**Kick-off: pneumatic mini slide unit**

Our customer runs small-parts assembly lines in its own plants and pays for every repair. On its present pick-and-place axes, worn end stops mean taking the whole axis off the machine. It wants a compact air-driven slide unit with a guided table and a front plate for tools. We plan 1,500 a year.

What it must do:
- Stroke 150 mm. Carry 3.4 kg at 0.8 m/s, lying flat, on 6 bar. Some units work pointing down, and some lines run at 8 bar; slower is acceptable there.
- Theoretical thrust of at least 158 N in both directions at 6 bar.
- Take up to 2,900 N on the table, across or upright, or 40 N m in roll, or 35 N m in pitch or yaw.
- Both end positions adjustable by at least 30 mm without steps, repeating within 0.02 mm.
- End stops replaceable with the unit still bolted down.

What it must fit:
- When closed, 75 mm wide, 45 mm high and 390 mm long over everything. Mass at most 2.4 kg, as it often rides on another axis.
- M5 threads with 7 H7 centring recesses at 10 mm pitch on table, front plate and base. It must also bolt down from above with M5 screws.
- M5 air ports, and standard 4 mm round proximity switches.
- Indoor halls, 0 to 60 °C, filtered air.

Works cost should be near €300, bought parts included.

Our own precision machining shop will build it. Any mould must open straight, without sliding cores, and the shop can cut internal grooves only with square edges.

**Design reasoning**

## What the stroke and the stops demand

The return side decides the cylinder, because the rod takes area from it. A 20 mm bore with an 8 mm rod gives 0.6 × π/4 × (20² − 8²) = 158 N back and 188 N out. A 10 mm rod would leave 141 N.

I estimate the moving parts at 0.9 kg. With the payload, each stop must take ½ × 4.3 × 0.8² = 1.4 J, plus the piston's work while it brakes.

At full stroke the yoke's face is 213.5 mm in front of the middle of the ball rows. The payload's weight there makes 33.4 N × 0.2135 m = 7.1 N m, before any overhang of the tool.

## Fitting cylinder, guide and stops into 75 × 45 mm

| Choice | Option | At the brief's limits | Result |
|---|---|---|---|
| Cylinder | under the slide | 25 with walls + 14.4 for an absorber + 12 for the slide = 51 mm high | too high |
| | level with the guide, beside it | 50 + 25 = 75 mm wide, axis 37.5 mm off centre | no width left for switches |
| | beside and partly below | 66 × 40 mm, axis 21.5 mm off centre | chosen |
| Guide | plain slide | friction 0.1 × 2,900 = 290 N, above the thrust | stalls |
| | caged balls | rolls | chosen |
| End stop | rubber, 3 mm squash | (1.4 + 188 × 0.003) / 0.003 = 650 N mean, no firm end | loses |
| | hydraulic, 14 mm | (1.4 + 188 × 0.014) / 0.014 = 290 N mean, metal end | chosen |
| Housing | milled from solid | 1.8 kg of bar for a part of about 0.8 kg; a 3 mm duct drilled 254 mm deep | too dear |
| | extruded | channel, bore, duct and switch slots come in the profile | chosen for cost |

The offset cylinder loads the guide. At rest, the worst case is 8 bar against the front stop, whose axis lies 31.5 mm sideways from the rod: 251 N × 31.5 mm = 7.9 N m in yaw. That is 18% of the guide's 43 N m. The 7.1 mm between them in height adds 1.8 N m in pitch, another 4%.

## Two rows of balls

Each row has 17 balls of 4 mm at 5 mm pitch, and the rows are 34 mm apart. They run in gothic arches of 2.1 mm radius with contacts at 45°.

- 2,900 N upright: 2,900 / (34 × sin 45°) = 121 N a contact.
- 40 N m in roll: 40 / 0.034 / (17 × sin 45°) = 98 N.

These are before preload. I estimate at most 2,300 MPa at the contact, against a denting limit of 4,200 MPa.

The slide and the two rails are 100Cr6. The wall behind each rail is only 3.6 mm thick, and 3.0 mm at the groove in the housing's side, so the rails are staked: the seat's lower edge is rolled over a 30° bevel on the rail. The metal also fills a notch at mid-length, so steel and aluminium grow freely from there. The rails end 0.5 mm short of the rear cover.

There are no adjusting screws. The rails' span is measured after staking, and the slide is ground 0.03 mm wider. The housing wall is the spring that keeps this preload.

The cages move at half the slide's speed. At full stroke they have 2 mm to the pins in front and 7 mm to the end piece behind.

## Stopping at both ends

I set out all places with the slide 14 mm forward of closed, where it first touches the rear plunger.

One M12×1 absorber sits in the rear cover and meets the slide's end piece. The other is screwed into the end piece, rides in a trough under the slide, and meets a fixed stop in a side pocket. Both are reached from behind. Turning them gives 38.5 mm of adjustment at the rear and 36.5 mm at the front. A second pocket, 35 mm on, extends the front range without a gap.

An M4 set screw and a soft aluminium pad lock the rear absorber. A threaded plate, drawn up by an M4 screw, locks the riding one. If that absorber is missing, the plate meets the stop 0.6 mm late, before the cages can be pinched.

## A rod that does not steer the slide

The rod meets the yoke through a flanged sleeve with 0.35 mm of side play each way and 0.12 mm lengthwise, so only the guide sets the line of travel. As a pinned strut 210 mm long, the rod buckles at π² × 193,000 × 197 / 210² = 8.5 kN, against 251 N.

The front cap's seat is 21 mm and the circlip's bore 22 mm. The cap's O-ring, 21.6 mm across, therefore passes the square-edged groove untouched.

## Pieces at 1,500 a year

| Piece | Material | Process | What it asks |
|---|---|---|---|
| Housing | 6061-T6 | extruded, sawn, machined, honed, anodised | bore honed to 20.02; the layer closes it by 0.02 |
| Rear cover | 6061-T6 | sawn from extrusion, machined, anodised | constant outline |
| Yoke plate | 6061-T6 | milled, anodised | flat bar |
| Slide | 100Cr6 | milled, raceways induction hardened, ground | raceways open at both ends |
| Guide rails | 100Cr6 | milled, hardened, ground | one shape for both sides |
| Ball cages | acetal | injection moulded | pockets without undercut |
| End piece | C45 | milled, stop face hardened, nickel plated | flat stop face |
| Fixed stop | 42CrMo4 | milled, stop face hardened, nickel plated | 0.5 mm inside radii |
| Clamp plate | 42CrMo4 | milled, nickel plated | thread in phase with the end piece |
| Blanking cover | 11SMnPb30 | milled, nickel plated | same pocket outline as the stop |
| Piston rod | stainless 304 | turned, ground | 20° lead-in for the seal |
| Coupling sleeve | stainless 303 | turned | end and shoulder cut in one chucking |
| Piston, disc, clamp pad | 6061-T6 | turned | round forms, with two spanner flats on the piston |
| Front cap | 6061-T6 | turned, anodised | seal seat open to the rear |
| Rod bush, wear ring | acetal | turned | room to swell when warm |
| Buffers | NBR | moulded | parts along its axis |

Absorbers, balls, pins, seals, magnet, circlip, plugs and screws are bought, and so are the check valve and the regulator for units that point down.

## Air and switches

Advance air passes through the cover's spigot to the back of the piston. Retract air runs forward along the extruded duct and through a cross drilling at x = 41 into the bore. Two M5 ports are on the side; two more on the end face are plugged. Units that point down are to have an M5 pilot-operated check valve for the retract port, opened by the advance air. It sits in the port on the end face, and that port's plug closes the side one: on the side the valve would stand out past 75 mm, while behind the cover 95 mm of length is free. It may be 13 mm across there, as the port lies 6.5 mm above the base. For 8 bar lines they are also to have a regulator, set to 6 bar and fitted ahead of the machine's valve. The unit has no electrics of its own. The piston's magnet works switches in two 4.3 mm slots.

## Assembly and repair

1. Press in the passage balls and stake the rails.
2. Push the piston set in from the rear and the cap set from the front; fit the circlip.
3. Stick the ball rows into the rails with grease, then run in the slide with end piece and riding absorber.
4. Fit the cover, then the coupling washer and the yoke, and the coupling's sleeve and screw after it.
5. Fit the stop, the blank and the rear absorber.

Either absorber unscrews from behind with the unit bolted down. With the cover and the coupling screw off, the piston draws out to the rear for new seals, and the guide stays untouched.

## Check against the brief

The model below does not yet have the thicker walls and lips around the rails that the guide loads call for, nor the stronger absorber, the larger recesses in the front plate, the stronger coupling sleeve, or the check valve and regulator for units pointing down, and these hold up its release.

- **150 mm stroke:** met; the riding absorber's nose goes from x = 246 to the stop at x = 96.
- **3.4 kg at 0.8 m/s, 6 bar, lying:** to be tested. The sum above comes to 4.0 J, all that the absorber is rated for, so nothing is in hand. The higher slide called for below adds mass, so a stronger absorber must be chosen.
- **Pointing down, and 8 bar:** to be tested. By the same 4 J, full payload can run at 0.6 m/s down on 6 bar, with ½ × 4.3 × 0.6² + (188 + 42) × 0.014 = 4.0 J, and at 0.45 m/s lying on 8 bar. Down on the full 8 bar only 1 kg would be allowed, at 0.45 m/s; the regulator set to 6 bar lets the unit take full payload there at 0.6 m/s. These speeds, too, use up the 4 J. If the air fails or is dumped, a unit pointing down would drop its 4.3 kg, so its retract port needs the pilot-operated check valve, with a manual vent for the trapped air before repairs. After a dump in mid-travel this air can still push the slide up, and as it leaks away the slide sinks. Venting lets the slide drop, so it must be propped first.
- **158 N both ways:** met in theory, with nothing in hand on the return; seal friction comes off it.
- **Guide loads:** partly missed. The ball contacts take the moments singly, at 50, 43 and 43 N m. 2,900 N is met only at the middle of the ball rows; elsewhere on the table it adds a moment, and the shares of loads acting together, the cylinder's included, must not exceed 1. I estimate 110 to 150 MPa in the housing at 2,900 N, above the alloy's endurance of about 95 MPa, so this is not a load for every cycle. At 40 N m in roll it is 98/121 of that, 89 to 122 MPa, so the housing isn't shown to last under the moments either. The walls behind the rails and the 1.4 mm lips above them must become thicker until the stress stays below that endurance; 9 mm of width and 5 mm of height are free, but the slide's top must rise with the lips, and the preload must be worked out again, as the wall is its spring. Question to the buyer: must the 2,900 N also hold away from the middle of the ball rows, and while the cylinder presses on a stop?
- **Adjustment:** met, 38.5 and 36.5 mm.
- **Repeatability 0.02 mm:** to be tested.
- **Stops replaced in place:** met; both absorbers unscrew to the rear, and the fixed stop comes out sideways.
- **Size:** met, 66 × 40 × 349.5 mm closed. On units pointing down, the plug in the side port makes the width 69 mm. Fittings and flow controls that stand out more than 9 mm must go on the end face.
- **Mass:** 2.1 kg as drawn, under the 2.4 kg; it must be worked out again with the thicker walls and higher slide.
- **Tool, base, port and switch interfaces:** met on table and base, with M5 threads and 7 H7 recesses 10 mm apart and 5.5 mm holes for screws from above; met for the M5 ports and the 4.3 mm switch slots. The front plate's recesses, drawn at 7.00 mm, must be cut larger for the anodic layer, as the base's are.
- **0 to 60 °C:** to be tested.
- **€300:** not costed. The extrusion, the staked rails without adjusters and the bought absorbers serve it. Units pointing down also bear the check valve's cost, and on 8 bar lines the regulator's.

Trade-offs I accept: each slide is ground to its own housing, so a worn guide is replaced as a pair. Nothing but the pins and the end piece corrects a creeping cage; the thrust that this takes must be measured before release. Still open is the coupling sleeve's chamfered end: at 2.5 N m its screw puts about 2.5 kN on 7.2 mm², or 350 MPa, and annealed 303 yields near 240 MPa. The chamfer must shrink or the steel be stronger, and the end then needs a check for setting.

design.py (build123d, millimetres) builds the pieces and their assembly, and ends with product, the parts list, where each made piece names the folder of its shop programs. Its other words: bodies: what moves as one, the first standing still; joins: how the copies of a body hold; joints: a tree, each at 0 in the pose drawn; after: joints that move first; holds_by: the pair that keeps a setting, or hand, or load; stops: copies that meet at the end of a range; couples: gears, screws, belts and cables; followers: pushed along until they touch; order: each copy with the way it comes from, and how far; show: about six seconds of the product at work; stands: false if it is held, hung or bolted down; mounted: what a wall, door or bench holds; comes_out: pulls right out; planet: wheels on a carrier; carries: the load of its use; yearly: how many are made in a year; spec: the ratings, loads, sizes and flows of such a product; drives: what moves each axis; tools: tool points with their payload. Part 1 of 2:

FILE: design.py
"""Pneumatic mini slide, size 16, 150 mm stroke, with two hydraulic shock absorbers.

x runs from the housing's front face to the rear, y = 0 is the middle of the slide, z = 0 the base.
Prismatic pieces keep these directions and count x from their own front face; round pieces lie along their own z.
"""

import math

from build123d import *


# Travel
STROKE = 150
CUSHION = 14  # stroke of a shock absorber
OUT = CUSHION
REAR_SETTING, FRONT_SETTING = 38.5, 36.5  # by which the absorbers screw in; the stop's second pocket adds its step to the front setting
CLOSED_GAP = 1.5  # yoke to housing
PRESSURE, TOP_PRESSURE = 6, 8  # bar
# An absorber's 4 J hold for the moving masses and the piston's work together, so the flow controls set the speed to suit:
# with the whole payload 0.8 m/s lying at 6 bar, 0.6 m/s downward at 6 bar, 0.45 m/s lying at 8 bar; downward at 8 bar, 1 kg at 0.45 m/s.
PAYLOAD = 3.4  # kg
# Limits about the middle of the ball rows. Where loads act together, their shares of these add up to 1 at most.
GUIDE_LOAD = 2900  # N, across or upright; the moments are 50 N m in roll, and 43 N m in pitch and in yaw

# Screws and pins: thread pitch, clearance hole, cap screw head, key. All cap screws are set with medium threadlocker.
PITCH = {4: 0.7, 5: 0.8, 6: 1, 12: 1}
CLEAR = {4: 4.5, 5: 5.5}
HEAD_D = {4: 7, 5: 8.5}
KEY = {4: 3, 5: 4}
SET_KEY = 2  # of an M4 set screw
RUN_OUT = 2.5  # pitches that a tap hole is drilled deeper than its thread
LEAD_IN, EDGE_BREAK = 0.3, 0.2
ROOT_R = 0.5  # inside corners of hardened pieces
DOWEL_D, DOWEL_L, DOWEL_IN, DOWEL_SLIP = 2, 8, 5, 0.03  # ISO 8734 m6: snug in H7, sliding in the other piece, shut in by both
DOWEL_ROOM = 0.7  # under a dowel's end

# Mounting pattern: M5 threads with 7 H7 recesses for standard centring sleeves, and holes for M5 cap screws
GRID = 10
FIRST_HOLE = 6  # from the slide's front edge
HOLE_SETS = (0, 50, 150)
MOUNT_M = 5
RECESS_D, RECESS_DEPTH = 7, 1.6
ACCESS_D = 9
THREAD_X = [FIRST_HOLE + start + GRID * i for start in HOLE_SETS for i in (0, 1)]
ACCESS_X = [FIRST_HOLE + start + GRID * i for start in HOLE_SETS for i in (2, 3, 4)]
BASE_SEAT_Z = 8.2  # the base's holes lie under those of the closed slide

# Housing
HOUSING_L, HOUSING_H, HALF_W = 254, 39.6, 25
HOUSING_W = 66  # over the cylinder lobe
LOBE_Y = HOUSING_W - HALF_W
LOBE_Z, LOBE_R = 23, 17.5  # ledge and rounding of the lobe
EDGE_R = 0.5
SIDE_GROOVE_Z, SIDE_GROOVE_W, SIDE_GROOVE_DEPTH = 34, 3, 0.6
LIP_Y, CHANNEL_Y = 19.1, 18.2  # the walls above and below the rails
CHANNEL_Z = 28  # floor under the slide
TROUGH_Y, TROUGH_Z, TROUGH_R = 7, 13.6, 3.2  # way of the riding absorber
HAUNCH_R = 6.5  # root of the near wall
ANODISE_UM = 20  # all over, since the bore needs it
COAT_ROOM = ANODISE_UM / 1000  # the layer closes a hole by so much, so the bore and the base's recesses are cut larger
SLOT_D, SLOT_MOUTH, SLOT_CIRCLE_R, SLOT_ANGLES = 4.3, 3, 14.6, (42, 66)  # round slots for standard 4 mm proximity switches

# Cylinder and air ways
CYL_Y, CYL_Z = 21.5, 14.5
BORE = 20  # H9, honed to Ra 0.4 and anodised
HONED_D = BORE + COAT_ROOM
CAP_X, CAP_L, CAP_BORE = 16, 20, 21  # narrower than the circlip's bore, so that the cap's O-ring passes the groove untouched
CIRCLIP_BORE, CIRCLIP_GROOVE_D, CIRCLIP_GROOVE_W = 22, 23, 1.1  # DIN 472, 22 x 1
RING_LEAD_ANGLE, RING_LEAD_L, RING_LEAD_R = 20, 1.2, 1  # ISO 3601-2 lead-in for the cap's O-ring, rounded into the seat
LEAD_TAPER = 2 * math.tan(math.radians(RING_LEAD_ANGLE))  # on the diameter, in every bore that a seal is pushed into
RING_LEAD_D = CAP_BORE + RING_LEAD_L * LEAD_TAPER
REAR_LEAD_L = 3  # lead-in at the bore's rear end, for the piston's seals and the spigot's O-ring
REAR_LEAD_D = HONED_D + REAR_LEAD_L * LEAD_TAPER
BORE_LEAD = 0.5
DUCT_Y, DUCT_Z, DUCT_D = 34.5, 6.5, 3  # takes retract air to the rod end
CROSS_X, CROSS_D = 41, 2.5
PLUG_BALL_D, BALL_SEAT_D, BALL_SEAT_DEPTH = 4, 3.93, 4.1  # pressed balls close the drillings

# Ball cage guide
RACE_Y, RACE_Z = 17, 34.5  # the two rows of balls
BALL_D, BALLS, BALL_PITCH = 4, 17, 5  # each of the guide's limits puts 125 N and 2300 MPa on a contact
RACE_GAP = 1.6
ARCH_R, CONTACT_ANGLE = 2.1, 45  # gothic arch raceways
FLARE_D = 5  # leads the balls in at the rails' rear and the slide's front end
# The rails' span is measured once they are staked in, and the slide is ground wider than that by the preload.
# The near wall gives by this much, so it is the spring that keeps all balls loaded over the stroke and from 0 to 60 degrees C
PRELOAD = 0.03
RAIL_T, RAIL_H = 3.6, 7.4
RAIL_END_GAP = 0.5  # to the rear cover: room for the rails' growth in hardening and for the housing's shrinking in the cold
RAIL_L = HOUSING_L - RAIL_END_GAP
RAIL_Y = RACE_Y + RACE_GAP / 2  # the rails' faces
RAIL_BEVEL, RAIL_BEVEL_ANGLE = 1.8, 30  # the seat's lower edge is staked over it, and wedges the rail against the back and the lip
RAIL_NOTCH_D, RAIL_NOTCH_AT, TOOTH_L = 4, 5, 2.4  # the staking fills a notch at mid-length, from where rail and housing grow freely with heat
SEAT_R, SEAT_PLAY = 0.5, 0.06  # the seat's corners, and its play in height before staking
STAKE_Z = 29.4  # groove that the staking wheel leaves under each rail
CAGE_L, CAGE_H, CAGE_T = 86, 6.5, 1.3
CAGE_RIB_H, CAGE_RIB_T, CAGE_RIB_R, CAGE_POCKET_D = 2, 1.8, 0.2, 4.15
SHUT_DRAFT = 3  # degrees, where the mould's halves meet in a pocket
STOP_PIN_D, STOP_PIN_L, STOP_PIN_X = 3, 5, 4.5  # front stops of the cages, in the rails; the end piece is their rear stop

# Slide
SLIDE_L, SLIDE_W, SLIDE_TOP = 252.5, 37.4, 40
SLIDE_SIDE_Y, SLIDE_RACE_Y = RACE_Y - RACE_GAP / 2, RACE_Y + PRELOAD / 2
FLANGE_Z, WING_Z = 38.4, 31
KEEL_W, KEEL_Z = 25, 29
KEEL_CUT_L, KEEL_CUT_Z = 6, 29.8  # room for the clamp plate
SLIDE_X = -CLOSED_GAP - OUT

# Yoke plate
YOKE_T, YOKE_NEAR, YOKE_FAR, YOKE_BOTTOM, YOKE_TOP = 11, 24.7, 37.5, 1, 39.3
YOKE_LEDGE_Z, YOKE_LOBE_R = 24, 16.5
YOKE_CORNER_R = 1.6  # inside corners of the step
YOKE_PATTERN_Z = 20
YOKE_THREADS = [(GRID * i, YOKE_PATTERN_Z + GRID * k) for i, k in ((0, 1), (1, 0), (0, 0), (-1, 0), (0, -1))]
YOKE_SCREW_M, YOKE_SCREW_L, YOKE_SINK_D, YOKE_SINK = 5, 16, 9.5, 5.3
YOKE_SCREWS = [(side * 8.7, 33) for side in (-1, 1)]
YOKE_DOWELS = [(side * 12.6, 37.2) for side in (-1, 1)]
BUFFER_SINK_D, BUFFER_SINK, BUFFER_HEAD_D = 7, 3, 6.9
BUFFER_HOLE_D, BUFFER_PAD_D, BUFFER_PAD_T = 5.8, 9, 1  # the pads meet the housing only if the rear absorber is set back too far
BUFFERS = [(side * GRID, YOKE_PATTERN_Z - GRID) for side in (-1, 1)]
YOKE_X = SLIDE_X - YOKE_T

# Floating rod coupling
COUPLING_SINK_D, COUPLING_SINK = 10, 6.3
COUPLING_HOLE_D, COUPLING_SCREW_M, COUPLING_SCREW_L = 7.4, 5, 16  # tightened to 2.5 N m
SLEEVE_D, SLEEVE_BORE, SLEEVE_FLANGE_D, SLEEVE_FLANGE_T, SLEEVE_FLOAT = 6.7, 5.2, 9.3, 1, 0.12
SLEEVE_L = YOKE_T - COUPLING_SINK + SLEEVE_FLOAT
WASHER_D, WASHER_BORE, WASHER_T = 10, 5.3, 1  # ISO 7089 M5

# Piston rod and piston
ROD_D, ROD_FIT, ROD_L = 8, 0.04, 210  # ground to e7
ROD_LEAD = 1.5  # 20 degree lead-in for the rod seal
ROD_FLATS_AF, ROD_FLATS_AT, ROD_FLATS_L = 7, 3, 6
ROD_THREAD_DEPTH = 11.5
STUD_M, STUD_L, STUD_THREAD_L = 6, 15, 10.5  # set in the piston with threadlocker
PISTON_D, HUB_D, HUB_L, LAND = 19.4, 9.9, 3.1, 2
SEAL_GROOVE_D, SEAL_GROOVE_W, PISTON_SEAL_H = 14, 3, 2.6  # for lip rings 20 x 14
SEAL_GROOVES = [HUB_L + LAND + i * (SEAL_GROOVE_W + LAND) for i in (0, 1)]
BOSS_D, BOSS_L, BOSS_AF = 12, 3.5, 10  # spanner flats
PISTON_L = SEAL_GROOVES[1] + SEAL_GROOVE_W + LAND + BOSS_L
PISTON_THREAD_DEPTH = 11
DISC_FLANGE_T, DISC_SEAT_D, DISC_L, DISC_BORE = 1.5, 17, 5.6, 6.1
WEAR_RING_D, WEAR_RING_BORE, WEAR_RING_L = 19.85, 17.1, 4  # still free at 60 degrees C
MAGNET_D, MAGNET_BORE, MAGNET_T = 19, 10, 3
LIP_PRESS = 0.3  # by which a seal's lip is drawn into what it presses on
ROD_X = SLIDE_X + WASHER_T
PISTON_X = ROD_X + ROD_L + DISC_L

# Front cap
CAP_FIT = 0.06
CAP_RING_AT, CAP_RING_W, CAP_RING_D = 11, 2, 18.6  # groove of the O-ring
ROD_SEAL_AT, ROD_SEAL_D, ROD_SEAL_H, ROD_SEAL_GROOVE_W = 2, 14, 4, 4.3  # the seal goes in from the rear, heel first, and the bush closes its groove
WIPER_D = 10  # the cap's mouth
BUSH_D, BUSH_FIT, BUSH_BORE = ROD_SEAL_D, 0.05, 8.05
BUSH_FLANGE_D, BUSH_FLANGE_T, CAP_PLAY = 20.8, 1.5, 0.1  # the flange is shut in between the cap and the bore's shoulder
BUSH_FLANGE_EDGE = 0.1  # leaves the flange a land on that shoulder
BUSH_L = BUSH_FLANGE_T + CAP_L - ROD_SEAL_AT - ROD_SEAL_GROOVE_W
CAP_SEAT = CAP_X + CAP_L + BUSH_FLANGE_T + CAP_PLAY
CAP_RING, SPIGOT_RING, DUCT_RING = (18.5, 1.5), (17, 1.5), (4, 1)  # O-rings, bore and cord

# Shock absorbers, M12 x 1, and their clamps
ABSORBER_M, ABSORBER_L, ABSORBER_END_D, ABSORBER_END_L, ABSORBER_KEY = 12, 71, 10.2, 13, 5
NOSE_RECESS_D, PLUNGER_HEAD_D, PLUNGER_HEAD_L, PLUNGER_ROD_D = 8, 6, 4, 3
DAMPER_AT, DAMPER_D, DAMPER_L = 10, 7, 3  # the piston in its oil chamber
REAR_ABSORBER, RIDING_ABSORBER = (0, 31.5), (-10, 21.6)
# In the cover a set screw presses a soft pad square onto the thread. The pad's head keeps it in its stepped hole.
CLAMP_M, CLAMP_SCREW_L, CLAMP_POINT = 4, 8, 0.5  # tightened to 0.8 N m
PAD_D, PAD_L, PAD_HEAD_D, PAD_HEAD_L, PAD_PLAY = 2.6, 8.5, 3.2, 3.5, 0.1
PAD_BITE, PAD_TRAVEL = 0.04, 0.8  # a tightened pad takes the print of the absorber's thread, and can follow it so far
# On the end piece a threaded plate is the lock nut: a screw, reached from behind, draws it over its heel, so that the absorber seats as the stop pushes it.
# The plate lies just behind the absorber's nose, and meets the fixed stop if the absorber is set back too far or is missing.
PLATE_T, PLATE_GAP, PLATE_HEEL_W = 4, 0.4, 1
PLATE_SCREW_M, PLATE_SCREW_L, PLATE_SCREW_Y, PLATE_SINK = 4, 16, 1, 4.4  # tightened to 2 N m
PLATE_SCREW = (PLATE_SCREW_Y, RIDING_ABSORBER[1])

# End piece of the slide
END_L, END_W, END_TOP, END_REAR_EDGE = 15, 31.4, 39.6, 0.4  # its width is that of the flat top
END_WALL, END_PLAY = 1.4, 0.7  # round the absorber's thread, and to the channel
END_SHOULDER_Z = 37.4  # foot of the bevels; below it the end piece shuts the cages in
END_LUG_R, END_CORNER_R = 3.2, 2
LUG_R, LUG_Y = ABSORBER_M / 2 + END_WALL, TROUGH_Y - END_PLAY
END_SCREW_M, END_SCREW_L, END_SINK_D, END_SINK = 4, 16, 7.4, 7
END_SCREWS = [(side * 8.7, 34.5) for side in (-1, 1)]
END_DOWELS = [(side * 4, 36) for side in (-1, 1)]
END_X = SLIDE_X + SLIDE_L

# Rear cover
COVER_L, COVER_INSET, COVER_LOBE_R = 28, 0.3, 14
WINDOW_W, WINDOW_L = 36, 14
SPIGOT_D, SPIGOT_L = 19.9, 7
SPIGOT_RING_AT, SPIGOT_RING_W, SPIGOT_RING_D = 3.5, 2, 17.7  # groove of the O-ring, past the bore's lead-in
COVER_SCREW_M, COVER_SCREW_L, COVER_SINK_D, COVER_SINK = 4, 30, 7.5, 5.5
COVER_SCREWS = [(-19, 6), (4.5, 6), (10.6, 24.4), (36, 18)]
COVER_DOWEL = (-10, 6)
PASSAGE_D, KEY_HOLE_D = 13, 4  # for the riding absorber and for the key of its clamp
CLAMP_X, CLAMP_TILT, CLAMP_THREAD_DEPTH = 18, 5, 13  # the clamp's hole slopes down from the side groove to the absorber's axis
PORT_M, PORT_DEPTH, PORT_Z = 5, 4.8, 12  # M5 air ports
ADVANCE_X, RETRACT_X = 6, 18  # side ports, with room for two flow controls
END_PORTS = [(CYL_Y, PORT_Z), (DUCT_Y, DUCT_Z)]  # advance and retract, both plugged
DUCT_SEAL_D, DUCT_SEAL_DEPTH = 6, 0.75
PLUG_HEAD_D, PLUG_HEAD_L, PLUG_L, PLUG_KEY, PLUG_RING_T = 8, 2.5, 4, 2.5, 0.8

# Side pockets, fixed stop and blanking cover
POCKET_X, POCKET_STEP, POCKET_W, POCKET_H, POCKET_R = 96, 35, 14.4, 26, 5.5
POCKETS = (POCKET_X, POCKET_X + POCKET_STEP)
POCKET_DEPTH = 8
INSERT_PLAY = 0.05  # a side
INSERT_T = POCKET_DEPTH - 0.1
NOTCH_Z = 14.3
FINGER_L, FINGER_Z = 12, 17  # reach of the stop into the trough
BLANK_STEP = 1.4  # keeps the blank out of the trough
INSERT_SCREW_M, INSERT_SCREW_L, INSERT_SCREW_Z, INSERT_SINK_D, INSERT_SINK = 5, 10, 6.6, 10, 5.3
POCKET_FLOOR_Y = POCKET_DEPTH - HALF_W

# Places that follow from the travel
REAR_NOSE_X = END_X + END_L + OUT
RIDING_NOSE_X = POCKET_X + STROKE - OUT
CAGE_X = (RAIL_L + SLIDE_X) / 2  # the middle ball enters the rails with the slide's front edge, and is half as fast
COVER_BACK_X = HOUSING_L + COVER_L
CLAMP_MOUTH = (HALF_W - COVER_INSET) / math.cos(math.radians(CLAMP_TILT))  # these three count from the rear absorber's axis
PAD_TIP = ABSORBER_M / 2 - PAD_BITE
PAD_STEP = PAD_TIP + PAD_L - PAD_HEAD_L - PAD_TRAVEL

# Outward normals of the six sides
FRONT, BACK, NEAR, FAR, DOWN, UP = (-1, 0, 0), (1, 0, 0), (0, -1, 0), (0, 1, 0), (0, 0, -1), (0, 0, 1)
FROM_TOP = (Align.CENTER, Align.CENTER, Align.MAX)
FROM_BOTTOM = (Align.CENTER, Align.CENTER, Align.MIN)


def at(normal, *point):
    """A place whose z points along the normal."""
    return Plane(point, z_dir=normal).location


def on_end(normal, x, points):
    """Places on the end face at x, from (y, z) points."""
    return Locations(*[at(normal, x, y, z) for y, z in points])


def on_clamp(x, reach):
    """A place on the axis of the rear absorber's clamp, pointing outward."""
    return Pos(x, *REAR_ABSORBER) * Rot(X=90 - CLAMP_TILT) * Pos(Z=reach)


def hole(d, depth, lead=0.0):
    """A hole at each current place, with a chamfer at its mouth."""
    Cylinder(d / 2, depth, align=FROM_TOP, mode=Mode.SUBTRACT)
    if lead:
        Cone(d / 2, d / 2 + lead, lead, align=FROM_TOP, mode=Mode.SUBTRACT)


def tap_drill(m):
    return round(m - PITCH[m], 1)


def tap_hole_depth(m, depth):
    return depth + RUN_OUT * PITCH[m]


def thread_depth(m, engaged):
    """Thread for a screw that goes in so far."""
    return math.ceil(2 * (engaged + 1.5 * PITCH[m])) / 2


def tapped(m, depth, lead=0.0):
    hole(m, depth, lead)
    hole(tap_drill(m), tap_hole_depth(m, depth))


def dowel_hole(pressed):
    hole(DOWEL_D + (0 if pressed else DOWEL_SLIP), (DOWEL_IN if pressed else DOWEL_L - DOWEL_IN) + DOWEL_ROOM, LEAD_IN)


def rounded_outline(corners):
    """A sketch from corners (u, v) or (u, v, radius)."""
    with BuildSketch() as sketch:
        Polygon(*[c[:2] for c in corners], align=None)
        for u, v, radius in [c for c in corners if len(c) == 3]:
            fillet(sketch.vertices().sort_by_distance((u, v, 0))[0], radius)
    face = sketch.face()
    return face if face.normal_at().Z > 0 else -face


def turned(profile):
    """Revolves (radius, z) corners about z."""
    with BuildSketch(Plane.XZ) as section:
        Polygon(*profile, align=None)
    revolve(section.sketch, Axis.Z)


def hex_socket(key, z, depth):
    with BuildSketch(Plane.XY.offset(z)) as socket:
        RegularPolygon(key / 2, 6, major_radius=False)
    extrude(socket.sketch, amount=-depth, mode=Mode.SUBTRACT)


ARCH_OFFSET = ((ARCH_R - BALL_D / 2) * math.cos(math.radians(CONTACT_ANGLE)), (ARCH_R - BALL_D / 2) * math.sin(math.radians(CONTACT_ANGLE)))


def race_section(y, z, way):
    """A raceway's gothic arch, about the ball centre and pointing in the direction way."""
    with BuildSketch() as race:
        with Locations((y - way * ARCH_OFFSET[0], z - ARCH_OFFSET[1])):
            Circle(ARCH_R)
        with Locations((y - way * ARCH_OFFSET[0], z + ARCH_OFFSET[1])):
            Circle(ARCH_R, mode=Mode.INTERSECT)
    return race.sketch


def body_outline(inset, bottom, lobe_r):
    """The outside of housing and rear cover: side grooves, and the lobe over the cylinder."""
    w, top, far, ledge = HALF_W - inset, HOUSING_H - inset, LOBE_Y - inset, LOBE_Z - inset
    z0, z1, deep = SIDE_GROOVE_Z, SIDE_GROOVE_Z + SIDE_GROOVE_W, SIDE_GROOVE_DEPTH
    groove = [(w, z0), (w - deep, z0 + deep), (w - deep, z1 - deep), (w, z1)]
    with BuildSketch() as outline:
        add(rounded_outline([(-w, bottom, EDGE_R), (far, bottom, EDGE_R), (far, ledge, EDGE_R), (w, ledge), *groove, (w, top, EDGE_R),
                             (-w, top, EDGE_R), *[(-y, z) for y, z in reversed(groove)]]))
        with BuildSketch(mode=Mode.ADD):
            with Locations((CYL_Y, CYL_Z)):
                Circle(lobe_r)
                Rectangle(lobe_r, lobe_r, align=(Align.MIN, Align.MIN), mode=Mode.INTERSECT)
    return outline.sketch


TROUGH = [(TROUGH_Y, TROUGH_Z, TROUGH_R), (TROUGH_Y, CHANNEL_Z, TROUGH_R)]


def window_corners(top):
    """The cover's room for the end piece; it goes on from the housing's channel."""
    w = WINDOW_W / 2
    return [(-w, top), (-w, TROUGH_Z, HAUNCH_R), *TROUGH, (w, CHANNEL_Z, TROUGH_R), (w, top)]


SEAT_Y, SEAT_LOW, SEAT_HIGH = RAIL_Y + RAIL_T, RACE_Z - RAIL_H / 2, RACE_Z + RAIL_H / 2
BEVEL_SLOPE = math.tan(math.radians(RAIL_BEVEL_ANGLE))
BEAD_W = RAIL_Y + RAIL_BEVEL - CHANNEL_Y
STAKE_DEPTH = math.sqrt(BEAD_W**2 * BEVEL_SLOPE / 2 + SEAT_PLAY * (SEAT_Y - CHANNEL_Y))  # the groove gives the metal for the bead


def housing_section(staked=True, stock=0.0, bore_stock=0.0):
    """The profile; stock is what the die leaves on the base and in the rail seats."""
    back, low, high = SEAT_Y - stock, SEAT_LOW + stock - (0 if staked else SEAT_PLAY), SEAT_HIGH - stock
    bead = [(CHANNEL_Y, STAKE_Z - STAKE_DEPTH), (CHANNEL_Y + STAKE_DEPTH, STAKE_Z), (CHANNEL_Y, STAKE_Z + STAKE_DEPTH), (CHANNEL_Y, low + BEAD_W * BEVEL_SLOPE), (CHANNEL_Y + BEAD_W, low)]
    wall = [*(bead if staked else [(CHANNEL_Y, low)]), (back, low, SEAT_R), (back, high, SEAT_R), (LIP_Y, high), (LIP_Y, SLIDE_TOP)]
    with BuildSketch() as section:
        add(body_outline(0, -stock, LOBE_R))
        add(rounded_outline([*[(-y, *rest) for y, *rest in reversed(wall)], (-CHANNEL_Y, TROUGH_Z, HAUNCH_R), *TROUGH, (CHANNEL_Y, CHANNEL_Z, EDGE_R), *wall]), mode=Mode.SUBTRACT)
        with Locations((CYL_Y, CYL_Z)):
            Circle(HONED_D / 2 - bore_stock, mode=Mode.SUBTRACT)
            with Locations(*[Rot(Z=angle) * Pos(SLOT_CIRCLE_R) for angle in SLOT_ANGLES]):
                Circle(SLOT_D / 2, mode=Mode.SUBTRACT)
                Rectangle(LOBE_R - SLOT_CIRCLE_R, SLOT_MOUTH, align=(Align.MIN, Align.CENTER), mode=Mode.SUBTRACT)
        with Locations((DUCT_Y, DUCT_Z)):
            Circle(DUCT_D / 2, mode=Mode.SUBTRACT)
    return section.sketch


def pocket_corners(x, play, bottom):
    """Outline (x, z) of a side pocket, or of what sits in it."""
    half, top = POCKET_W / 2 - play, POCKET_H - play
    return [(x - half, bottom), (x + half, bottom), (x + half, top, POCKET_R - play), (x - half, top, POCKET_R - play)]


COVER_THREAD_DEPTH = thread_depth(COVER_SCREW_M, COVER_SCREW_L - COVER_L + COVER_SINK)
INSERT_THREAD_DEPTH = thread_depth(INSERT_SCREW_M, INSERT_SCREW_L - INSERT_T + INSERT_SINK)
YOKE_THREAD_DEPTH = thread_depth(YOKE_SCREW_M, YOKE_SCREW_L - YOKE_T + YOKE_SINK)
END_THREAD_DEPTH = thread_depth(END_SCREW_M, END_SCREW_L - END_L + END_SINK)
CIRCLIP_X = CAP_X - CIRCLIP_GROOVE_W


def make_housing(staked=True):
    with BuildPart() as housing:
        extrude(Plane.YZ * housing_section(staked), amount=HOUSING_L)
        if staked:  # the teeth in the rails' notches
            with Locations(*[at((0, side, 0), HOUSING_L / 2, side * CHANNEL_Y, RACE_Z - RAIL_NOTCH_AT) for side in (-1, 1)]):
                Cylinder(RAIL_NOTCH_D / 2, TOOTH_L, align=FROM_BOTTOM)
        with on_end(FRONT, 0, [(CYL_Y, CYL_Z)]):  # seat of the front cap
            hole(CIRCLIP_BORE, CAP_X, BORE_LEAD)
            hole(CAP_BORE, CAP_SEAT)
        with on_end(FRONT, CIRCLIP_X, [(CYL_Y, CYL_Z)]):
            hole(CIRCLIP_GROOVE_D, CIRCLIP_GROOVE_W)
        with on_end(FRONT, CAP_X, [(CYL_Y, CYL_Z)]):  # lead-in for the cap's O-ring
            Cone(CAP_BORE / 2, RING_LEAD_D / 2, RING_LEAD_L, align=FROM_TOP, mode=Mode.SUBTRACT)
        fillet(housing.edges().sort_by_distance((CAP_X + RING_LEAD_L, CYL_Y, CYL_Z))[0], RING_LEAD_R)
        with Locations(at(FRONT, 0, DUCT_Y, DUCT_Z), at(FAR, CROSS_X, LOBE_Y, DUCT_Z)):
            hole(BALL_SEAT_D, BALL_SEAT_DEPTH, LEAD_IN)
        with Locations(at(FAR, CROSS_X, LOBE_Y, DUCT_Z)):  # from the duct into the bore
            hole(CROSS_D, LOBE_Y - CYL_Y)
        with on_end(BACK, HOUSING_L, [(CYL_Y, CYL_Z)]):  # lead-in for the piston's seals and the spigot's O-ring
            Cone(HONED_D / 2, REAR_LEAD_D / 2, REAR_LEAD_L, align=FROM_TOP, mode=Mode.SUBTRACT)
        fillet(housing.edges().sort_by_distance((HOUSING_L - REAR_LEAD_L, CYL_Y, CYL_Z)).filter_by(GeomType.CIRCLE)[0], RING_LEAD_R)
        with on_end(BACK, HOUSING_L, COVER_SCREWS):
            tapped(COVER_SCREW_M, COVER_THREAD_DEPTH)
        with on_end(BACK, HOUSING_L, [COVER_DOWEL]):
            dowel_hole(pressed=True)
        for x in POCKETS:
            extrude(Plane.XZ.offset(-POCKET_FLOOR_Y) * rounded_outline(pocket_corners(x, 0, -1)), amount=POCKET_DEPTH, mode=Mode.SUBTRACT)
        with Locations(*[at(NEAR, x, POCKET_FLOOR_Y, INSERT_SCREW_Z) for x in POCKETS]):
            tapped(INSERT_SCREW_M, INSERT_THREAD_DEPTH)
        with Locations(*[at(DOWN, x - CLOSED_GAP, 0, 0) for x in THREAD_X + ACCESS_X]):
            hole(RECESS_D + COAT_ROOM, RECESS_DEPTH, EDGE_BREAK)
        with Locations(*[(x - CLOSED_GAP, 0, TROUGH_Z) for x in THREAD_X]):
            hole(MOUNT_M, TROUGH_Z)
        with Locations(*[(x - CLOSED_GAP, 0, TROUGH_Z) for x in ACCESS_X]):
            hole(CLEAR[MOUNT_M], TROUGH_Z)
            hole(ACCESS_D, TROUGH_Z - BASE_SEAT_Z)
    return housing.part


def make_rear_cover():
    far, bottom = LOBE_Y - COVER_INSET, COVER_INSET
    with BuildPart() as cover:
        extrude(Plane.YZ * body_outline(COVER_INSET, bottom, COVER_LOBE_R), amount=COVER_L)
        with on_end(FRONT, 0, [(CYL_Y, CYL_Z)]):  # closes the bore and centres the cover
            Cylinder(SPIGOT_D / 2, SPIGOT_L, align=FROM_BOTTOM)
        chamfer(cover.edges().sort_by(Axis.X)[0], BORE_LEAD)
        with BuildSketch(at(FRONT, -SPIGOT_RING_AT, CYL_Y, CYL_Z)):
            Circle(BORE / 2)
            Circle(SPIGOT_RING_D / 2, mode=Mode.SUBTRACT)
        extrude(amount=SPIGOT_RING_W, mode=Mode.SUBTRACT)
        extrude(Plane.YZ * rounded_outline(window_corners(HOUSING_H)), amount=WINDOW_L, mode=Mode.SUBTRACT)
        with on_end(FRONT, 0, [(DUCT_Y, DUCT_Z)]):
            hole(DUCT_SEAL_D, DUCT_SEAL_DEPTH)
        with on_end(FRONT, 0, [COVER_DOWEL]):
            dowel_hole(pressed=False)
        with on_end(BACK, COVER_L, [REAR_ABSORBER]):
            hole(ABSORBER_M, COVER_L - WINDOW_L)
        with on_end(BACK, COVER_L, [RIDING_ABSORBER]):
            hole(PASSAGE_D, COVER_L - WINDOW_L, LEAD_IN)
        with on_end(BACK, COVER_L, [PLATE_SCREW]):
            hole(KEY_HOLE_D, COVER_L - WINDOW_L)
        with on_end(BACK, COVER_L, COVER_SCREWS):
            hole(CLEAR[COVER_SCREW_M], COVER_L)
            hole(COVER_SINK_D, COVER_SINK)
        with on_end(BACK, COVER_L, END_PORTS):
            tapped(PORT_M, PORT_DEPTH, EDGE_BREAK)
            hole(DUCT_D, COVER_L + SPIGOT_L)
        with Locations(*[at(FAR, x, far, PORT_Z) for x in (ADVANCE_X, RETRACT_X)]):
            tapped(PORT_M, PORT_DEPTH, EDGE_BREAK)
        with Locations(at(FAR, ADVANCE_X, far, PORT_Z)):  # on to the passage through the spigot
            hole(CROSS_D, far - CYL_Y)
        with Locations(at(DOWN, RETRACT_X, DUCT_Y, bottom)):  # joins the retract port to the duct
            hole(CROSS_D, PORT_Z - bottom)
            hole(BALL_SEAT_D, BALL_SEAT_DEPTH, LEAD_IN)
        with Locations(on_clamp(CLAMP_X, CLAMP_MOUTH + LEAD_IN)):
            hole(CLAMP_M, CLAMP_THREAD_DEPTH + LEAD_IN)
            hole(tap_drill(CLAMP_M), CLAMP_MOUTH + LEAD_IN - PAD_STEP)
            hole(PAD_D + PAD_PLAY, CLAMP_MOUTH)
    return cover.part


def slide_corners():
    """The slide's section without its raceways."""
    half = [(KEEL_W / 2, KEEL_Z), (KEEL_W / 2, WING_Z, ROOT_R), (SLIDE_SIDE_Y, WING_Z), (SLIDE_SIDE_Y, FLANGE_Z, ROOT_R), (SLIDE_W / 2, FLANGE_Z), (SLIDE_W / 2, SLIDE_TOP)]
    return half + [(-y, *rest) for y, *rest in reversed(half)]


def make_slide():
    with BuildPart() as slide:
        with BuildSketch(Plane.YZ):
            add(rounded_outline(slide_corners()))
            for side in (-1, 1):
                add(race_section(side * SLIDE_RACE_Y, RACE_Z, -side), mode=Mode.SUBTRACT)
        extrude(amount=SLIDE_L)
        with Locations(*[(0, side * RACE_Y, RACE_Z) for side in (-1, 1)]):
            Sphere(FLARE_D / 2, mode=Mode.SUBTRACT)
        keel_cut = rounded_outline([(SLIDE_L - KEEL_CUT_L, 0), (SLIDE_L, 0), (SLIDE_L, KEEL_CUT_Z), (SLIDE_L - KEEL_CUT_L, KEEL_CUT_Z, ROOT_R)])
        extrude(Plane.XZ * keel_cut, amount=KEEL_W, both=True, mode=Mode.SUBTRACT)
        with Locations(*[(x, 0, SLIDE_TOP) for x in THREAD_X]):
            hole(RECESS_D, RECESS_DEPTH, EDGE_BREAK)
            hole(MOUNT_M, SLIDE_TOP - KEEL_Z)
        with Locations(*[(x, 0, SLIDE_TOP) for x in ACCESS_X]):
            hole(ACCESS_D, SLIDE_TOP - KEEL_Z, EDGE_BREAK)
        with on_end(FRONT, 0, YOKE_SCREWS):
            tapped(YOKE_SCREW_M, YOKE_THREAD_DEPTH)
        with on_end(BACK, SLIDE_L, END_SCREWS):
            tapped(END_SCREW_M, END_THREAD_DEPTH)
        with on_end(FRONT, 0, YOKE_DOWELS):
            dowel_hole(pressed=True)
        with on_end(BACK, SLIDE_L, END_DOWELS):
            dowel_hole(pressed=True)
    return slide.part


def rail_corners():
    """The rail's section without its raceway, about the row of balls."""
    face, back, edge = RACE_GAP / 2, RACE_GAP / 2 + RAIL_T, RAIL_H / 2
    half = [(face, edge - RAIL_BEVEL * BEVEL_SLOPE), (face + RAIL_BEVEL, edge), (back - SEAT_R, edge), (back, edge - SEAT_R)]
    return half + [(y, -z) for y, z in reversed(half)]


def make_guide_rail():
    """Its origin lies on the row of balls, its back toward +y; turned over, it serves on the other side."""
    with BuildPart() as rail:
        with BuildSketch(Plane.YZ):
            add(rounded_outline(rail_corners()))
            add(race_section(0, 0, 1), mode=Mode.SUBTRACT)
        extrude(amount=RAIL_L)
        with Locations(*[at(FAR, HOUSING_L / 2, RACE_GAP / 2 + RAIL_T, side * RAIL_NOTCH_AT) for side in (-1, 1)]):
            hole(RAIL_NOTCH_D, RAIL_T)
        with Locations(at(FAR, STOP_PIN_X, RACE_GAP / 2 + RAIL_T, 0)):
            hole(STOP_PIN_D, RAIL_T)
        with Locations((RAIL_L, 0, 0)):
            Sphere(FLARE_D / 2, mode=Mode.SUBTRACT)
    return rail.part


BALL_X = [(i - (BALLS - 1) / 2) * BALL_PITCH for i in range(BALLS)]


def pocket_mouth():
    """Half a pocket, from the ball's centre outward."""
    with BuildPart(mode=Mode.PRIVATE) as mouth:
        Cylinder(CAGE_POCKET_D / 2, CAGE_RIB_T, align=FROM_BOTTOM)
        split(bisect_by=Plane.XZ.rotated((SHUT_DRAFT, 0, 0)), keep=Keep.BOTTOM)
    return mouth.part


def make_ball_cage():
    """Each pocket's upper half is open to one side and its lower half to the other, so that the ribs keep the ball without an undercut."""
    with BuildPart() as cage:
        with BuildSketch(Plane.YZ) as section:
            Rectangle(CAGE_T, CAGE_H)
            Rectangle(CAGE_RIB_T, CAGE_RIB_H)
            fillet(section.vertices().sort_by_distance((0, 0, 0))[:4], CAGE_RIB_R)
        extrude(amount=CAGE_L / 2, both=True)
        with Locations(*[at(FAR, x, 0, 0) for x in BALL_X]):
            Sphere(CAGE_POCKET_D / 2, mode=Mode.SUBTRACT)
        with Locations(*[Pos(x, 0, 0) * Rot(X=turn) for x in BALL_X for turn in (90, -90)]):
            add(pocket_mouth(), mode=Mode.SUBTRACT)
    return cage.part


def yoke_section():
    with BuildSketch() as section:
        add(rounded_outline([(-YOKE_NEAR, YOKE_BOTTOM, EDGE_R), (YOKE_FAR, YOKE_BOTTOM, EDGE_R), (YOKE_FAR, YOKE_LEDGE_Z, EDGE_R), (YOKE_NEAR, YOKE_LEDGE_Z),
                             (YOKE_NEAR, YOKE_TOP, EDGE_R), (-YOKE_NEAR, YOKE_TOP, EDGE_R)]))
        with BuildSketch() as lobe:
            with Locations((CYL_Y, CYL_Z)):
                Circle(YOKE_LOBE_R)
            with Locations((CYL_Y, YOKE_LEDGE_Z - 1)):
                Rectangle(YOKE_LOBE_R, YOKE_LOBE_R, align=(Align.MIN, Align.MIN), mode=Mode.INTERSECT)
        fillet([v for v in section.vertices() if abs(math.hypot(v.X - CYL_Y, v.Y - CYL_Z) - YOKE_LOBE_R) < 0.001], YOKE_CORNER_R)
    return section.sketch


def make_yoke_plate():
    with BuildPart() as yoke:
        extrude(Plane.YZ * yoke_section(), amount=YOKE_T)
        with on_end(FRONT, 0, YOKE_THREADS):
            hole(RECESS_D, RECESS_DEPTH, EDGE_BREAK)
            hole(MOUNT_M, YOKE_T)
        with on_end(FRONT, 0, YOKE_SCREWS):
            hole(YOKE_SINK_D, YOKE_SINK)
            hole(CLEAR[YOKE_SCREW_M], YOKE_T)
        with on_end(FRONT, 0, [(CYL_Y, CYL_Z)]):
            hole(COUPLING_SINK_D, COUPLING_SINK)
            hole(COUPLING_HOLE_D, YOKE_T)
        with on_end(FRONT, 0, BUFFERS):
            hole(BUFFER_SINK_D, BUFFER_SINK)
        with on_end(BACK, YOKE_T, BUFFERS):
            hole(BUFFER_HOLE_D, YOKE_T, LEAD_IN)
        with on_end(BACK, YOKE_T, YOKE_DOWELS):
            dowel_hole(pressed=False)
    return yoke.part


def make_buffer():
    """The pad lies on the yoke's back; the head snaps through into the counterbore of its face."""
    stem, head, pad, top = BUFFER_HOLE_D / 2, BUFFER_HEAD_D / 2, BUFFER_PAD_D / 2, YOKE_T + BUFFER_PAD_T
    with BuildPart() as buffer:
        turned([(0, 0), (stem - 0.1, 0), (head, BUFFER_SINK / 2), (head, BUFFER_SINK), (stem, BUFFER_SINK), (stem, YOKE_T), (pad, YOKE_T), (pad, top), (0, top)])
        fillet(buffer.edges().sort_by(Axis.Z)[-1], BUFFER_PAD_T / 2)
    return buffer.part


def end_piece_corners():
    """A plate on the slide's end, with a lug that hangs into the trough."""
    w, under = END_W / 2, CHANNEL_Z + END_PLAY
    near, bottom = RIDING_ABSORBER[0] - LUG_R, RIDING_ABSORBER[1] - LUG_R
    shoulder = [(-near, END_SHOULDER_Z), (w, END_TOP)]
    return [(near, bottom, LUG_R), (LUG_Y, bottom, END_LUG_R), (LUG_Y, under, TROUGH_R), (-near, under, END_CORNER_R), *shoulder, *[(-y, z) for y, z in reversed(shoulder)]]


def make_end_piece():
    with BuildPart() as end:
        extrude(Plane.YZ * rounded_outline(end_piece_corners()), amount=END_L)
        chamfer(end.faces().sort_by(Axis.X)[-1].edges(), END_REAR_EDGE)
        with on_end(BACK, END_L, [RIDING_ABSORBER]):
            hole(ABSORBER_M, END_L)
        with on_end(BACK, END_L, END_SCREWS):
            hole(END_SINK_D, END_SINK)
            hole(CLEAR[END_SCREW_M], END_L)
        with on_end(FRONT, 0, END_DOWELS):
            dowel_hole(pressed=False)
        with on_end(BACK, END_L, [PLATE_SCREW]):
            hole(END_SINK_D, PLATE_SINK)
            hole(CLEAR[PLATE_SCREW_M], END_L)
    return end.part


def clamp_plate_outline():
    (y, z), r = RIDING_ABSORBER, LUG_R
    with BuildSketch() as outline:
        with Locations((y, z)):
            Circle(r)
        add(rounded_outline([(y, z - r), (LUG_Y, z - r, END_LUG_R), (LUG_Y, z + r, END_LUG_R), (y, z + r)]))
    return outline.sketch


def make_clamp_plate():
    """Its heel lies at x = 0, on the end piece. Its thread goes on in phase from the end piece's."""
    with BuildPart() as plate:
        extrude(Plane.YZ * clamp_plate_outline(), amount=-PLATE_T - PLATE_GAP)
        with Locations((0, LUG_Y - PLATE_HEEL_W, RIDING_ABSORBER[1])):
            Box(PLATE_GAP, 2 * END_W, 4 * LUG_R, align=(Align.MAX, Align.MAX, Align.CENTER), mode=Mode.SUBTRACT)
        with on_end(BACK, -PLATE_GAP, [RIDING_ABSORBER]):
            hole(ABSORBER_M, PLATE_T)
        with on_end(BACK, -PLATE_GAP, [PLATE_SCREW]):
            hole(PLATE_SCREW_M, PLATE_T)
    return plate.part


def rounded_sink():
    """The counterbore of a pocket screw, with a radius at its floor."""
    with BuildPart(mode=Mode.PRIVATE) as sink:
        Cylinder(INSERT_SINK_D / 2, INSERT_SINK, align=FROM_TOP)
        fillet(sink.edges().sort_by(Axis.Z)[0], ROOT_R)
    return sink.part


def insert_body(inner_y):
    """What fixed stop and blanking cover share. Their origin is the pocket's floor, under the screw."""
    extrude(Plane.XZ.offset(-inner_y) * rounded_outline(pocket_corners(0, INSERT_PLAY, INSERT_PLAY)), amount=INSERT_T + inner_y)
    with Locations(at(NEAR, 0, -INSERT_T, INSERT_SCREW_Z)):
        add(rounded_sink(), mode=Mode.SUBTRACT)
        hole(INSERT_SINK_D, LEAD_IN, LEAD_IN)
        hole(CLEAR[INSERT_SCREW_M], INSERT_T)


def make_fixed_stop():
    with BuildPart() as stop:
        insert_body(FINGER_L)
        under_finger = rounded_outline([(0, 0), (FINGER_L, 0), (FINGER_L, FINGER_Z), (0, FINGER_Z, ROOT_R)])
        extrude(Plane.YZ * under_finger, amount=POCKET_W, both=True, mode=Mode.SUBTRACT)
        notch = rounded_outline([(0, NOTCH_Z, ROOT_R), (POCKET_W, NOTCH_Z), (POCKET_W, POCKET_H), (0, POCKET_H)])  # its wall is the stop face
        extrude(Plane.XZ * notch, amount=FINGER_L + INSERT_T, both=True, mode=Mode.SUBTRACT)
    return stop.part


def make_blanking_cover():
    with BuildPart() as blank:
        insert_body(0)
        with Locations((0, 0, TROUGH_Z)):
            Box(2 * POCKET_W, BLANK_STEP, POCKET_H, align=(Align.CENTER, Align.MAX, Align.MIN), mode=Mode.SUBTRACT)
    return blank.part


def rod_profile():
    r, stud, lead = (ROD_D - ROD_FIT) / 2, STUD_M / 2, round(ROD_LEAD * math.tan(math.radians(20)), 2)
    return [(r - lead, 0), (r, ROD_LEAD), (r, ROD_L), (stud, ROD_L), (stud, ROD_L + STUD_L - 0.7), (stud - 0.7, ROD_L + STUD_L)]


def make_piston_rod():
    with BuildPart() as rod:
        turned([(0, 0), *rod_profile(), (0, ROD_L + STUD_L)])
        with Locations(at(DOWN, 0, 0, 0)):
            tapped(COUPLING_SCREW_M, ROD_THREAD_DEPTH)
        with Locations(*[(side * (ROD_FLATS_AF + ROD_D) / 2, 0, ROD_FLATS_AT) for side in (-1, 1)]):
            Box(ROD_D, ROD_D, ROD_FLATS_L, align=FROM_BOTTOM, mode=Mode.SUBTRACT)
    return rod.part


def piston_profile():
    """Without the seal grooves."""
    r, hub, boss, back, c = PISTON_D / 2, HUB_D / 2, BOSS_D / 2, PISTON_L - BOSS_L, LEAD_IN
    return [(hub - c, 0), (hub, c), (hub, HUB_L), (r - c, HUB_L), (r, HUB_L + c), (r, back - c), (r - c, back), (boss, back), (boss, PISTON_L)]


def make_piston():
    with BuildPart() as piston:
        turned([(0, 0), *piston_profile(), (0, PISTON_L)])
        for z in SEAL_GROOVES:
            with BuildSketch(Plane.XY.offset(z)):
                Circle(BORE / 2)
                Circle(SEAL_GROOVE_D / 2, mode=Mode.SUBTRACT)
            extrude(amount=SEAL_GROOVE_W, mode=Mode.SUBTRACT)
        with Locations(at(DOWN, 0, 0, 0)):
            tapped(STUD_M, PISTON_THREAD_DEPTH)
        with Locations(*[(side * (BOSS_AF + BOSS_D) / 2, 0, PISTON_L) for side in (-1, 1)]):
            Box(BOSS_D, BOSS_D, BOSS_L, align=FROM_TOP, mode=Mode.SUBTRACT)
    return piston.part


def disc_profile():
    r, seat, c = PISTON_D / 2, DISC_SEAT_D / 2, LEAD_IN
    return [(r, 0), (r, DISC_FLANGE_T), (seat, DISC_FLANGE_T), (seat, DISC_L - c), (seat - c, DISC_L)]


def make_piston_disc():
    with BuildPart() as disc:
        turned([(0, 0), *disc_profile(), (0, DISC_L)])
        with Locations(at(DOWN, 0, 0, 0)):
            hole(DISC_BORE, DISC_L, LEAD_IN)
    return disc.part


def wear_ring_profile():
    r, c = WEAR_RING_D / 2, LEAD_IN
    return [(r, 0), (r, WEAR_RING_L - c), (r - c, WEAR_RING_L)]


def make_wear_ring():
    with BuildPart() as ring:
        turned([(0, 0), *wear_ring_profile(), (0, WEAR_RING_L)])
        with Locations((0, 0, WEAR_RING_L)):
            hole(WEAR_RING_BORE, WEAR_RING_L, LEAD_IN)
    return ring.part


def cap_profile():
    r = (CAP_BORE - CAP_FIT) / 2
    return [(r, 0), (r, CAP_L - LEAD_IN), (r - LEAD_IN, CAP_L)]


def cap_bore_profile():
    """From the rear: the lead-in, the seat of bush and rod seal, and the wiper's mouth."""
    seat, mouth = ROD_SEAL_D / 2, WIPER_D / 2
    return [(seat + RING_LEAD_L * LEAD_TAPER / 2, CAP_L), (seat, CAP_L - RING_LEAD_L), (seat, ROD_SEAL_AT),
            (mouth + EDGE_BREAK, ROD_SEAL_AT), (mouth, ROD_SEAL_AT - EDGE_BREAK), (mouth, 0)]


def make_front_cap():
    with BuildPart() as cap:
        turned([*cap_profile(), *cap_bore_profile()])
        with BuildSketch(Plane.XY.offset(CAP_RING_AT)):
            Circle(CAP_BORE / 2)
            Circle(CAP_RING_D / 2, mode=Mode.SUBTRACT)
        extrude(amount=CAP_RING_W, mode=Mode.SUBTRACT)
    return cap.part


def bush_profile():
    r, flange, c = (BUSH_D - BUSH_FIT) / 2, BUSH_FLANGE_D / 2, LEAD_IN
    return [(flange - BUSH_FLANGE_EDGE, 0), (flange, BUSH_FLANGE_EDGE), (flange, BUSH_FLANGE_T), (r, BUSH_FLANGE_T), (r, BUSH_L - c), (r - c, BUSH_L)]


def make_rod_bush():
    with BuildPart() as bush:
        turned([(0, 0), *bush_profile(), (0, BUSH_L)])
        with Locations(at(DOWN, 0, 0, 0)):
            hole(BUSH_BORE, BUSH_L, LEAD_IN)
    return bush.part


def sleeve_profile():
    r, flange, end = SLEEVE_D / 2, SLEEVE_FLANGE_D / 2, SLEEVE_FLANGE_T + SLEEVE_L
    return [(flange, 0), (flange, SLEEVE_FLANGE_T), (r, SLEEVE_FLANGE_T), (r, end - LEAD_IN), (r - LEAD_IN, end)]

def make_coupling_sleeve():
    end = SLEEVE_FLANGE_T + SLEEVE_L
    with BuildPart() as sleeve:
        turned([(0, 0), *sleeve_profile(), (0, end)])
        with Locations((0, 0, end)):
            hole(SLEEVE_BORE, end)
    return sleeve.part


def pad_profile():
    r, head, neck = PAD_D / 2, PAD_HEAD_D / 2, PAD_L - PAD_HEAD_L
    return [(r - 0.1, 0), (r, 0.1), (r, neck), (head, neck), (head, PAD_L)]


def make_clamp_pad():
    with BuildPart() as pad:
        turned([(0, 0), *pad_profile(), (0, PAD_L)])
    return pad.part


# Bought parts


def make_absorber_body():
    """The nose, which is the metal end stop, lies at z = 0."""
    r, end, neck = ABSORBER_M / 2, ABSORBER_END_D / 2, ABSORBER_L - ABSORBER_END_L
    with BuildPart() as body:
        turned([(0, 0), (r - 0.7, 0), (r, 0.7), (r, neck - 0.7), (end, neck), (end, ABSORBER_L - 0.5), (end - 0.5, ABSORBER_L), (0, ABSORBER_L)])
        with Locations(at(DOWN, 0, 0, 0)):
            hole(NOSE_RECESS_D, PLUNGER_HEAD_L + 0.2)
            hole(PLUNGER_ROD_D + 0.06, DAMPER_AT)
        with Locations(at(DOWN, 0, 0, DAMPER_AT)):
            hole(DAMPER_D + 0.06, DAMPER_L + CUSHION)
        hex_socket(ABSORBER_KEY, ABSORBER_L, ABSORBER_KEY)
    return body.part


def make_absorber_plunger():
    with BuildPart() as plunger:
        with Locations((0, 0, -CUSHION)):
            Cylinder(PLUNGER_HEAD_D / 2, PLUNGER_HEAD_L, align=FROM_BOTTOM)
            chamfer(plunger.edges().filter_by(GeomType.CIRCLE), LEAD_IN)
            Cylinder(PLUNGER_ROD_D / 2, CUSHION + DAMPER_AT, align=FROM_BOTTOM)
        with Locations((0, 0, DAMPER_AT)):
            Cylinder(DAMPER_D / 2, DAMPER_L, align=FROM_BOTTOM)
    return plunger.part


def lip_profile(inner, outer, h):
    """A U-ring between two radii, with its heel at z = 0 and its lips pressed on."""
    w, mid = outer - inner, (inner + outer) / 2
    return [(outer - 0.1 * w, 0), (outer - 0.1 * w, 0.4 * h), (outer + LIP_PRESS, 0.85 * h), (outer - 0.1 * w, h), (mid + 0.2 * w, h), (mid, 0.5 * h),
            (mid - 0.2 * w, h), (inner + 0.1 * w, h), (inner - LIP_PRESS, 0.85 * h), (inner + 0.05 * w, 0.4 * h), (inner + 0.05 * w, 0)]


def make_piston_seal():
    with BuildPart() as seal:
        turned(lip_profile(SEAL_GROOVE_D / 2, BORE / 2, PISTON_SEAL_H))
    return seal.part


def make_rod_seal():
    r, collar = ROD_D / 2, WIPER_D / 2 - 0.05
    wiper = [(r + 0.3, -0.8), (r - 0.1, -ROD_SEAL_AT - 0.5), (r + 0.3, -ROD_SEAL_AT - 0.5), (collar, -1), (collar, 0)]
    with BuildPart() as seal:
        turned(lip_profile(r, ROD_SEAL_D / 2, ROD_SEAL_H) + wiper)
    return seal.part


def make_circlip():
    outer, width, lug, plier_hole, gap = CIRCLIP_GROOVE_D / 2, 2.5, 4.2, 2, 5.1
    reach, across = outer - lug + plier_hole, gap / 2 + plier_hole
    turn = math.asin(across / reach)
    with BuildPart() as ring:
        with BuildSketch() as flat:
            Circle(outer + width)
            with Locations((0, -0.2 * width)):  # off centre: the ring thins toward its lugs
                Circle(outer - 0.8 * width, mode=Mode.SUBTRACT)
            with Locations(Rot(Z=math.degrees(turn)) * Pos(-gap / 4, -outer)):
                Rectangle(2 * plier_hole + gap / 2, 2 * lug)
            mirror(about=Plane.YZ)
            Circle(outer, mode=Mode.INTERSECT)
            Rectangle(gap, 2 * outer, align=(Align.CENTER, Align.MAX), mode=Mode.SUBTRACT)
            fillet(flat.vertices(), 0.2 * width)
            with Locations(*[(side * across, -reach * math.cos(turn)) for side in (-1, 1)]):
                Circle(plier_hole / 2, mode=Mode.SUBTRACT)
        extrude(amount=1)
    return ring.part


def make_ring(outer_d, bore, thickness):
    with BuildPart() as ring:
        with BuildSketch():
            Circle(outer_d / 2)
            Circle(bore / 2, mode=Mode.SUBTRACT)
        extrude(amount=thickness)
    return ring.part


def make_o_ring(bore, cord):
    with BuildPart() as ring:
        Torus((bore + cord) / 2, cord / 2)
    return ring.part


def make_ball(d):
    with BuildPart() as ball:
        Sphere(d / 2)
    return ball.part


def make_dowel():
    with BuildPart() as pin:
        Cylinder(DOWEL_D / 2, DOWEL_L, align=FROM_BOTTOM)
        chamfer(pin.edges().filter_by(GeomType.CIRCLE), 0.2)
    return pin.part


def make_stop_pin():
    with BuildPart() as pin:
        Cylinder(STOP_PIN_D / 2, STOP_PIN_L, align=FROM_BOTTOM)
        chamfer(pin.edges().filter_by(GeomType.CIRCLE), LEAD_IN)
    return pin.part


def make_cap_screw(m, length):
    r, head, tip = m / 2, HEAD_D[m] / 2, 0.12 * m
    with BuildPart() as screw:
        turned([(0, -length), (r - tip, -length), (r, tip - length), (r, 0), (head, 0), (head, 0.9 * m), (head - 0.08 * m, m), (0, m)])
        hex_socket(KEY[m], m, 0.55 * m)
    return screw.part


def make_set_screw():
    r = CLAMP_M / 2
    with BuildPart() as screw:
        turned([(0, -CLAMP_SCREW_L), (r - CLAMP_POINT, -CLAMP_SCREW_L), (r, CLAMP_POINT - CLAMP_SCREW_L), (r, 0), (0, 0)])
        hex_socket(SET_KEY, 0, 2.5)
    return screw.part


def make_port_plug():
    r, head = PORT_M / 2, PLUG_HEAD_D / 2
    with BuildPart() as plug:
        turned([(0, -PLUG_L), (r - 0.5, -PLUG_L), (r, 0.5 - PLUG_L), (r, 0), (head, 0), (head, PLUG_HEAD_L - 0.4), (head - 0.4, PLUG_HEAD_L), (0, PLUG_HEAD_L)])
        hex_socket(PLUG_KEY, PLUG_HEAD_L, PLUG_HEAD_L)
    return plug.part


def on_cylinder(x, normal=BACK):
    return at(normal, x, CYL_Y, CYL_Z)


INSERT_SEAT_Y = POCKET_FLOOR_Y - INSERT_T + INSERT_SINK
SLEEVE_X = SLIDE_X - SLEEVE_L - SLEEVE_FLANGE_T
BALL_SINK = BALL_SEAT_DEPTH - PLUG_BALL_D / 2

if __name__ == "__main__":
    rail, cage, ball, stop_pin, dowel = make_guide_rail(), make_ball_cage(), make_ball(BALL_D), make_stop_pin(), make_dowel()
    absorber, plunger, buffer, piston_seal = make_absorber_body(), make_absorber_plunger(), make_buffer(), make_piston_seal()
    plug_ball, plug, plug_ring = make_ball(PLUG_BALL_D), make_port_plug(), make_ring(PLUG_HEAD_D, PORT_M + 0.1, PLUG_RING_T)
    cover_screw, insert_screw = make_cap_screw(COVER_SCREW_M, COVER_SCREW_L), make_cap_screw(INSERT_SCREW_M, INSERT_SCREW_L)
    yoke_screw, end_screw = make_cap_screw(YOKE_SCREW_M, YOKE_SCREW_L), make_cap_screw(END_SCREW_M, END_SCREW_L)
    absorber_places = [at(BACK, REAR_NOSE_X, *REAR_ABSORBER), at(BACK, RIDING_NOSE_X, *RIDING_ABSORBER)]
    assembly = Compound(children=[
        Location() * make_housing(),  # Housing-1
        Location((HOUSING_L, 0, 0)) * make_rear_cover(),  # Rear cover-1
        Location((0, -RACE_Y, RACE_Z), (180, 0, 0)) * rail,  # Guide rail-1
        Location((0, RACE_Y, RACE_Z)) * rail,  # Guide rail-2
        Location((SLIDE_X, 0, 0)) * make_slide(),  # Slide-1
        Location((END_X, 0, 0)) * make_end_piece(),  # End piece-1
        Location((YOKE_X, 0, 0)) * make_yoke_plate(),  # Yoke plate-1
        *[Location((CAGE_X, side * RACE_Y, RACE_Z)) * cage for side in (-1, 1)],  # Ball cage
        *[Location((CAGE_X + x, side * RACE_Y, RACE_Z), (90 + 90 * side, 0, 0)) * ball for side in (-1, 1) for x in BALL_X],  # Guide ball
        *[at((0, -side, 0), STOP_PIN_X, side * SEAT_Y, RACE_Z) * stop_pin for side in (-1, 1)],  # Cage stop pin
        *[at(FRONT, SLIDE_X + DOWEL_IN, *p) * dowel for p in YOKE_DOWELS],  # Dowel
        *[at(BACK, END_X - DOWEL_IN, *p) * dowel for p in END_DOWELS],  # Dowel
        at(BACK, HOUSING_L - DOWEL_IN, *COVER_DOWEL) * dowel,  # Dowel-5
        *[at(FRONT, YOKE_X + YOKE_SINK, *p) * yoke_screw for p in YOKE_SCREWS],  # Yoke screw
        *[at(BACK, END_X + END_L - END_SINK, *p) * end_screw for p in END_SCREWS],  # End piece screw
        *[at(BACK, YOKE_X, *p) * buffer for p in BUFFERS],  # Buffer
        on_cylinder(ROD_X) * make_piston_rod(),  # Piston rod-1
        on_cylinder(SLEEVE_X) * make_coupling_sleeve(),  # Coupling sleeve-1
        on_cylinder(SLIDE_X) * make_ring(WASHER_D, WASHER_BORE, WASHER_T),  # Coupling washer-1
        on_cylinder(SLEEVE_X, FRONT) * make_cap_screw(COUPLING_SCREW_M, COUPLING_SCREW_L),  # Coupling screw-1
        on_cylinder(PISTON_X - DISC_L) * make_piston_disc(),  # Piston disc-1
        on_cylinder(PISTON_X - DISC_L + DISC_FLANGE_T + WEAR_RING_L, FRONT) * make_wear_ring(),  # Wear ring-1
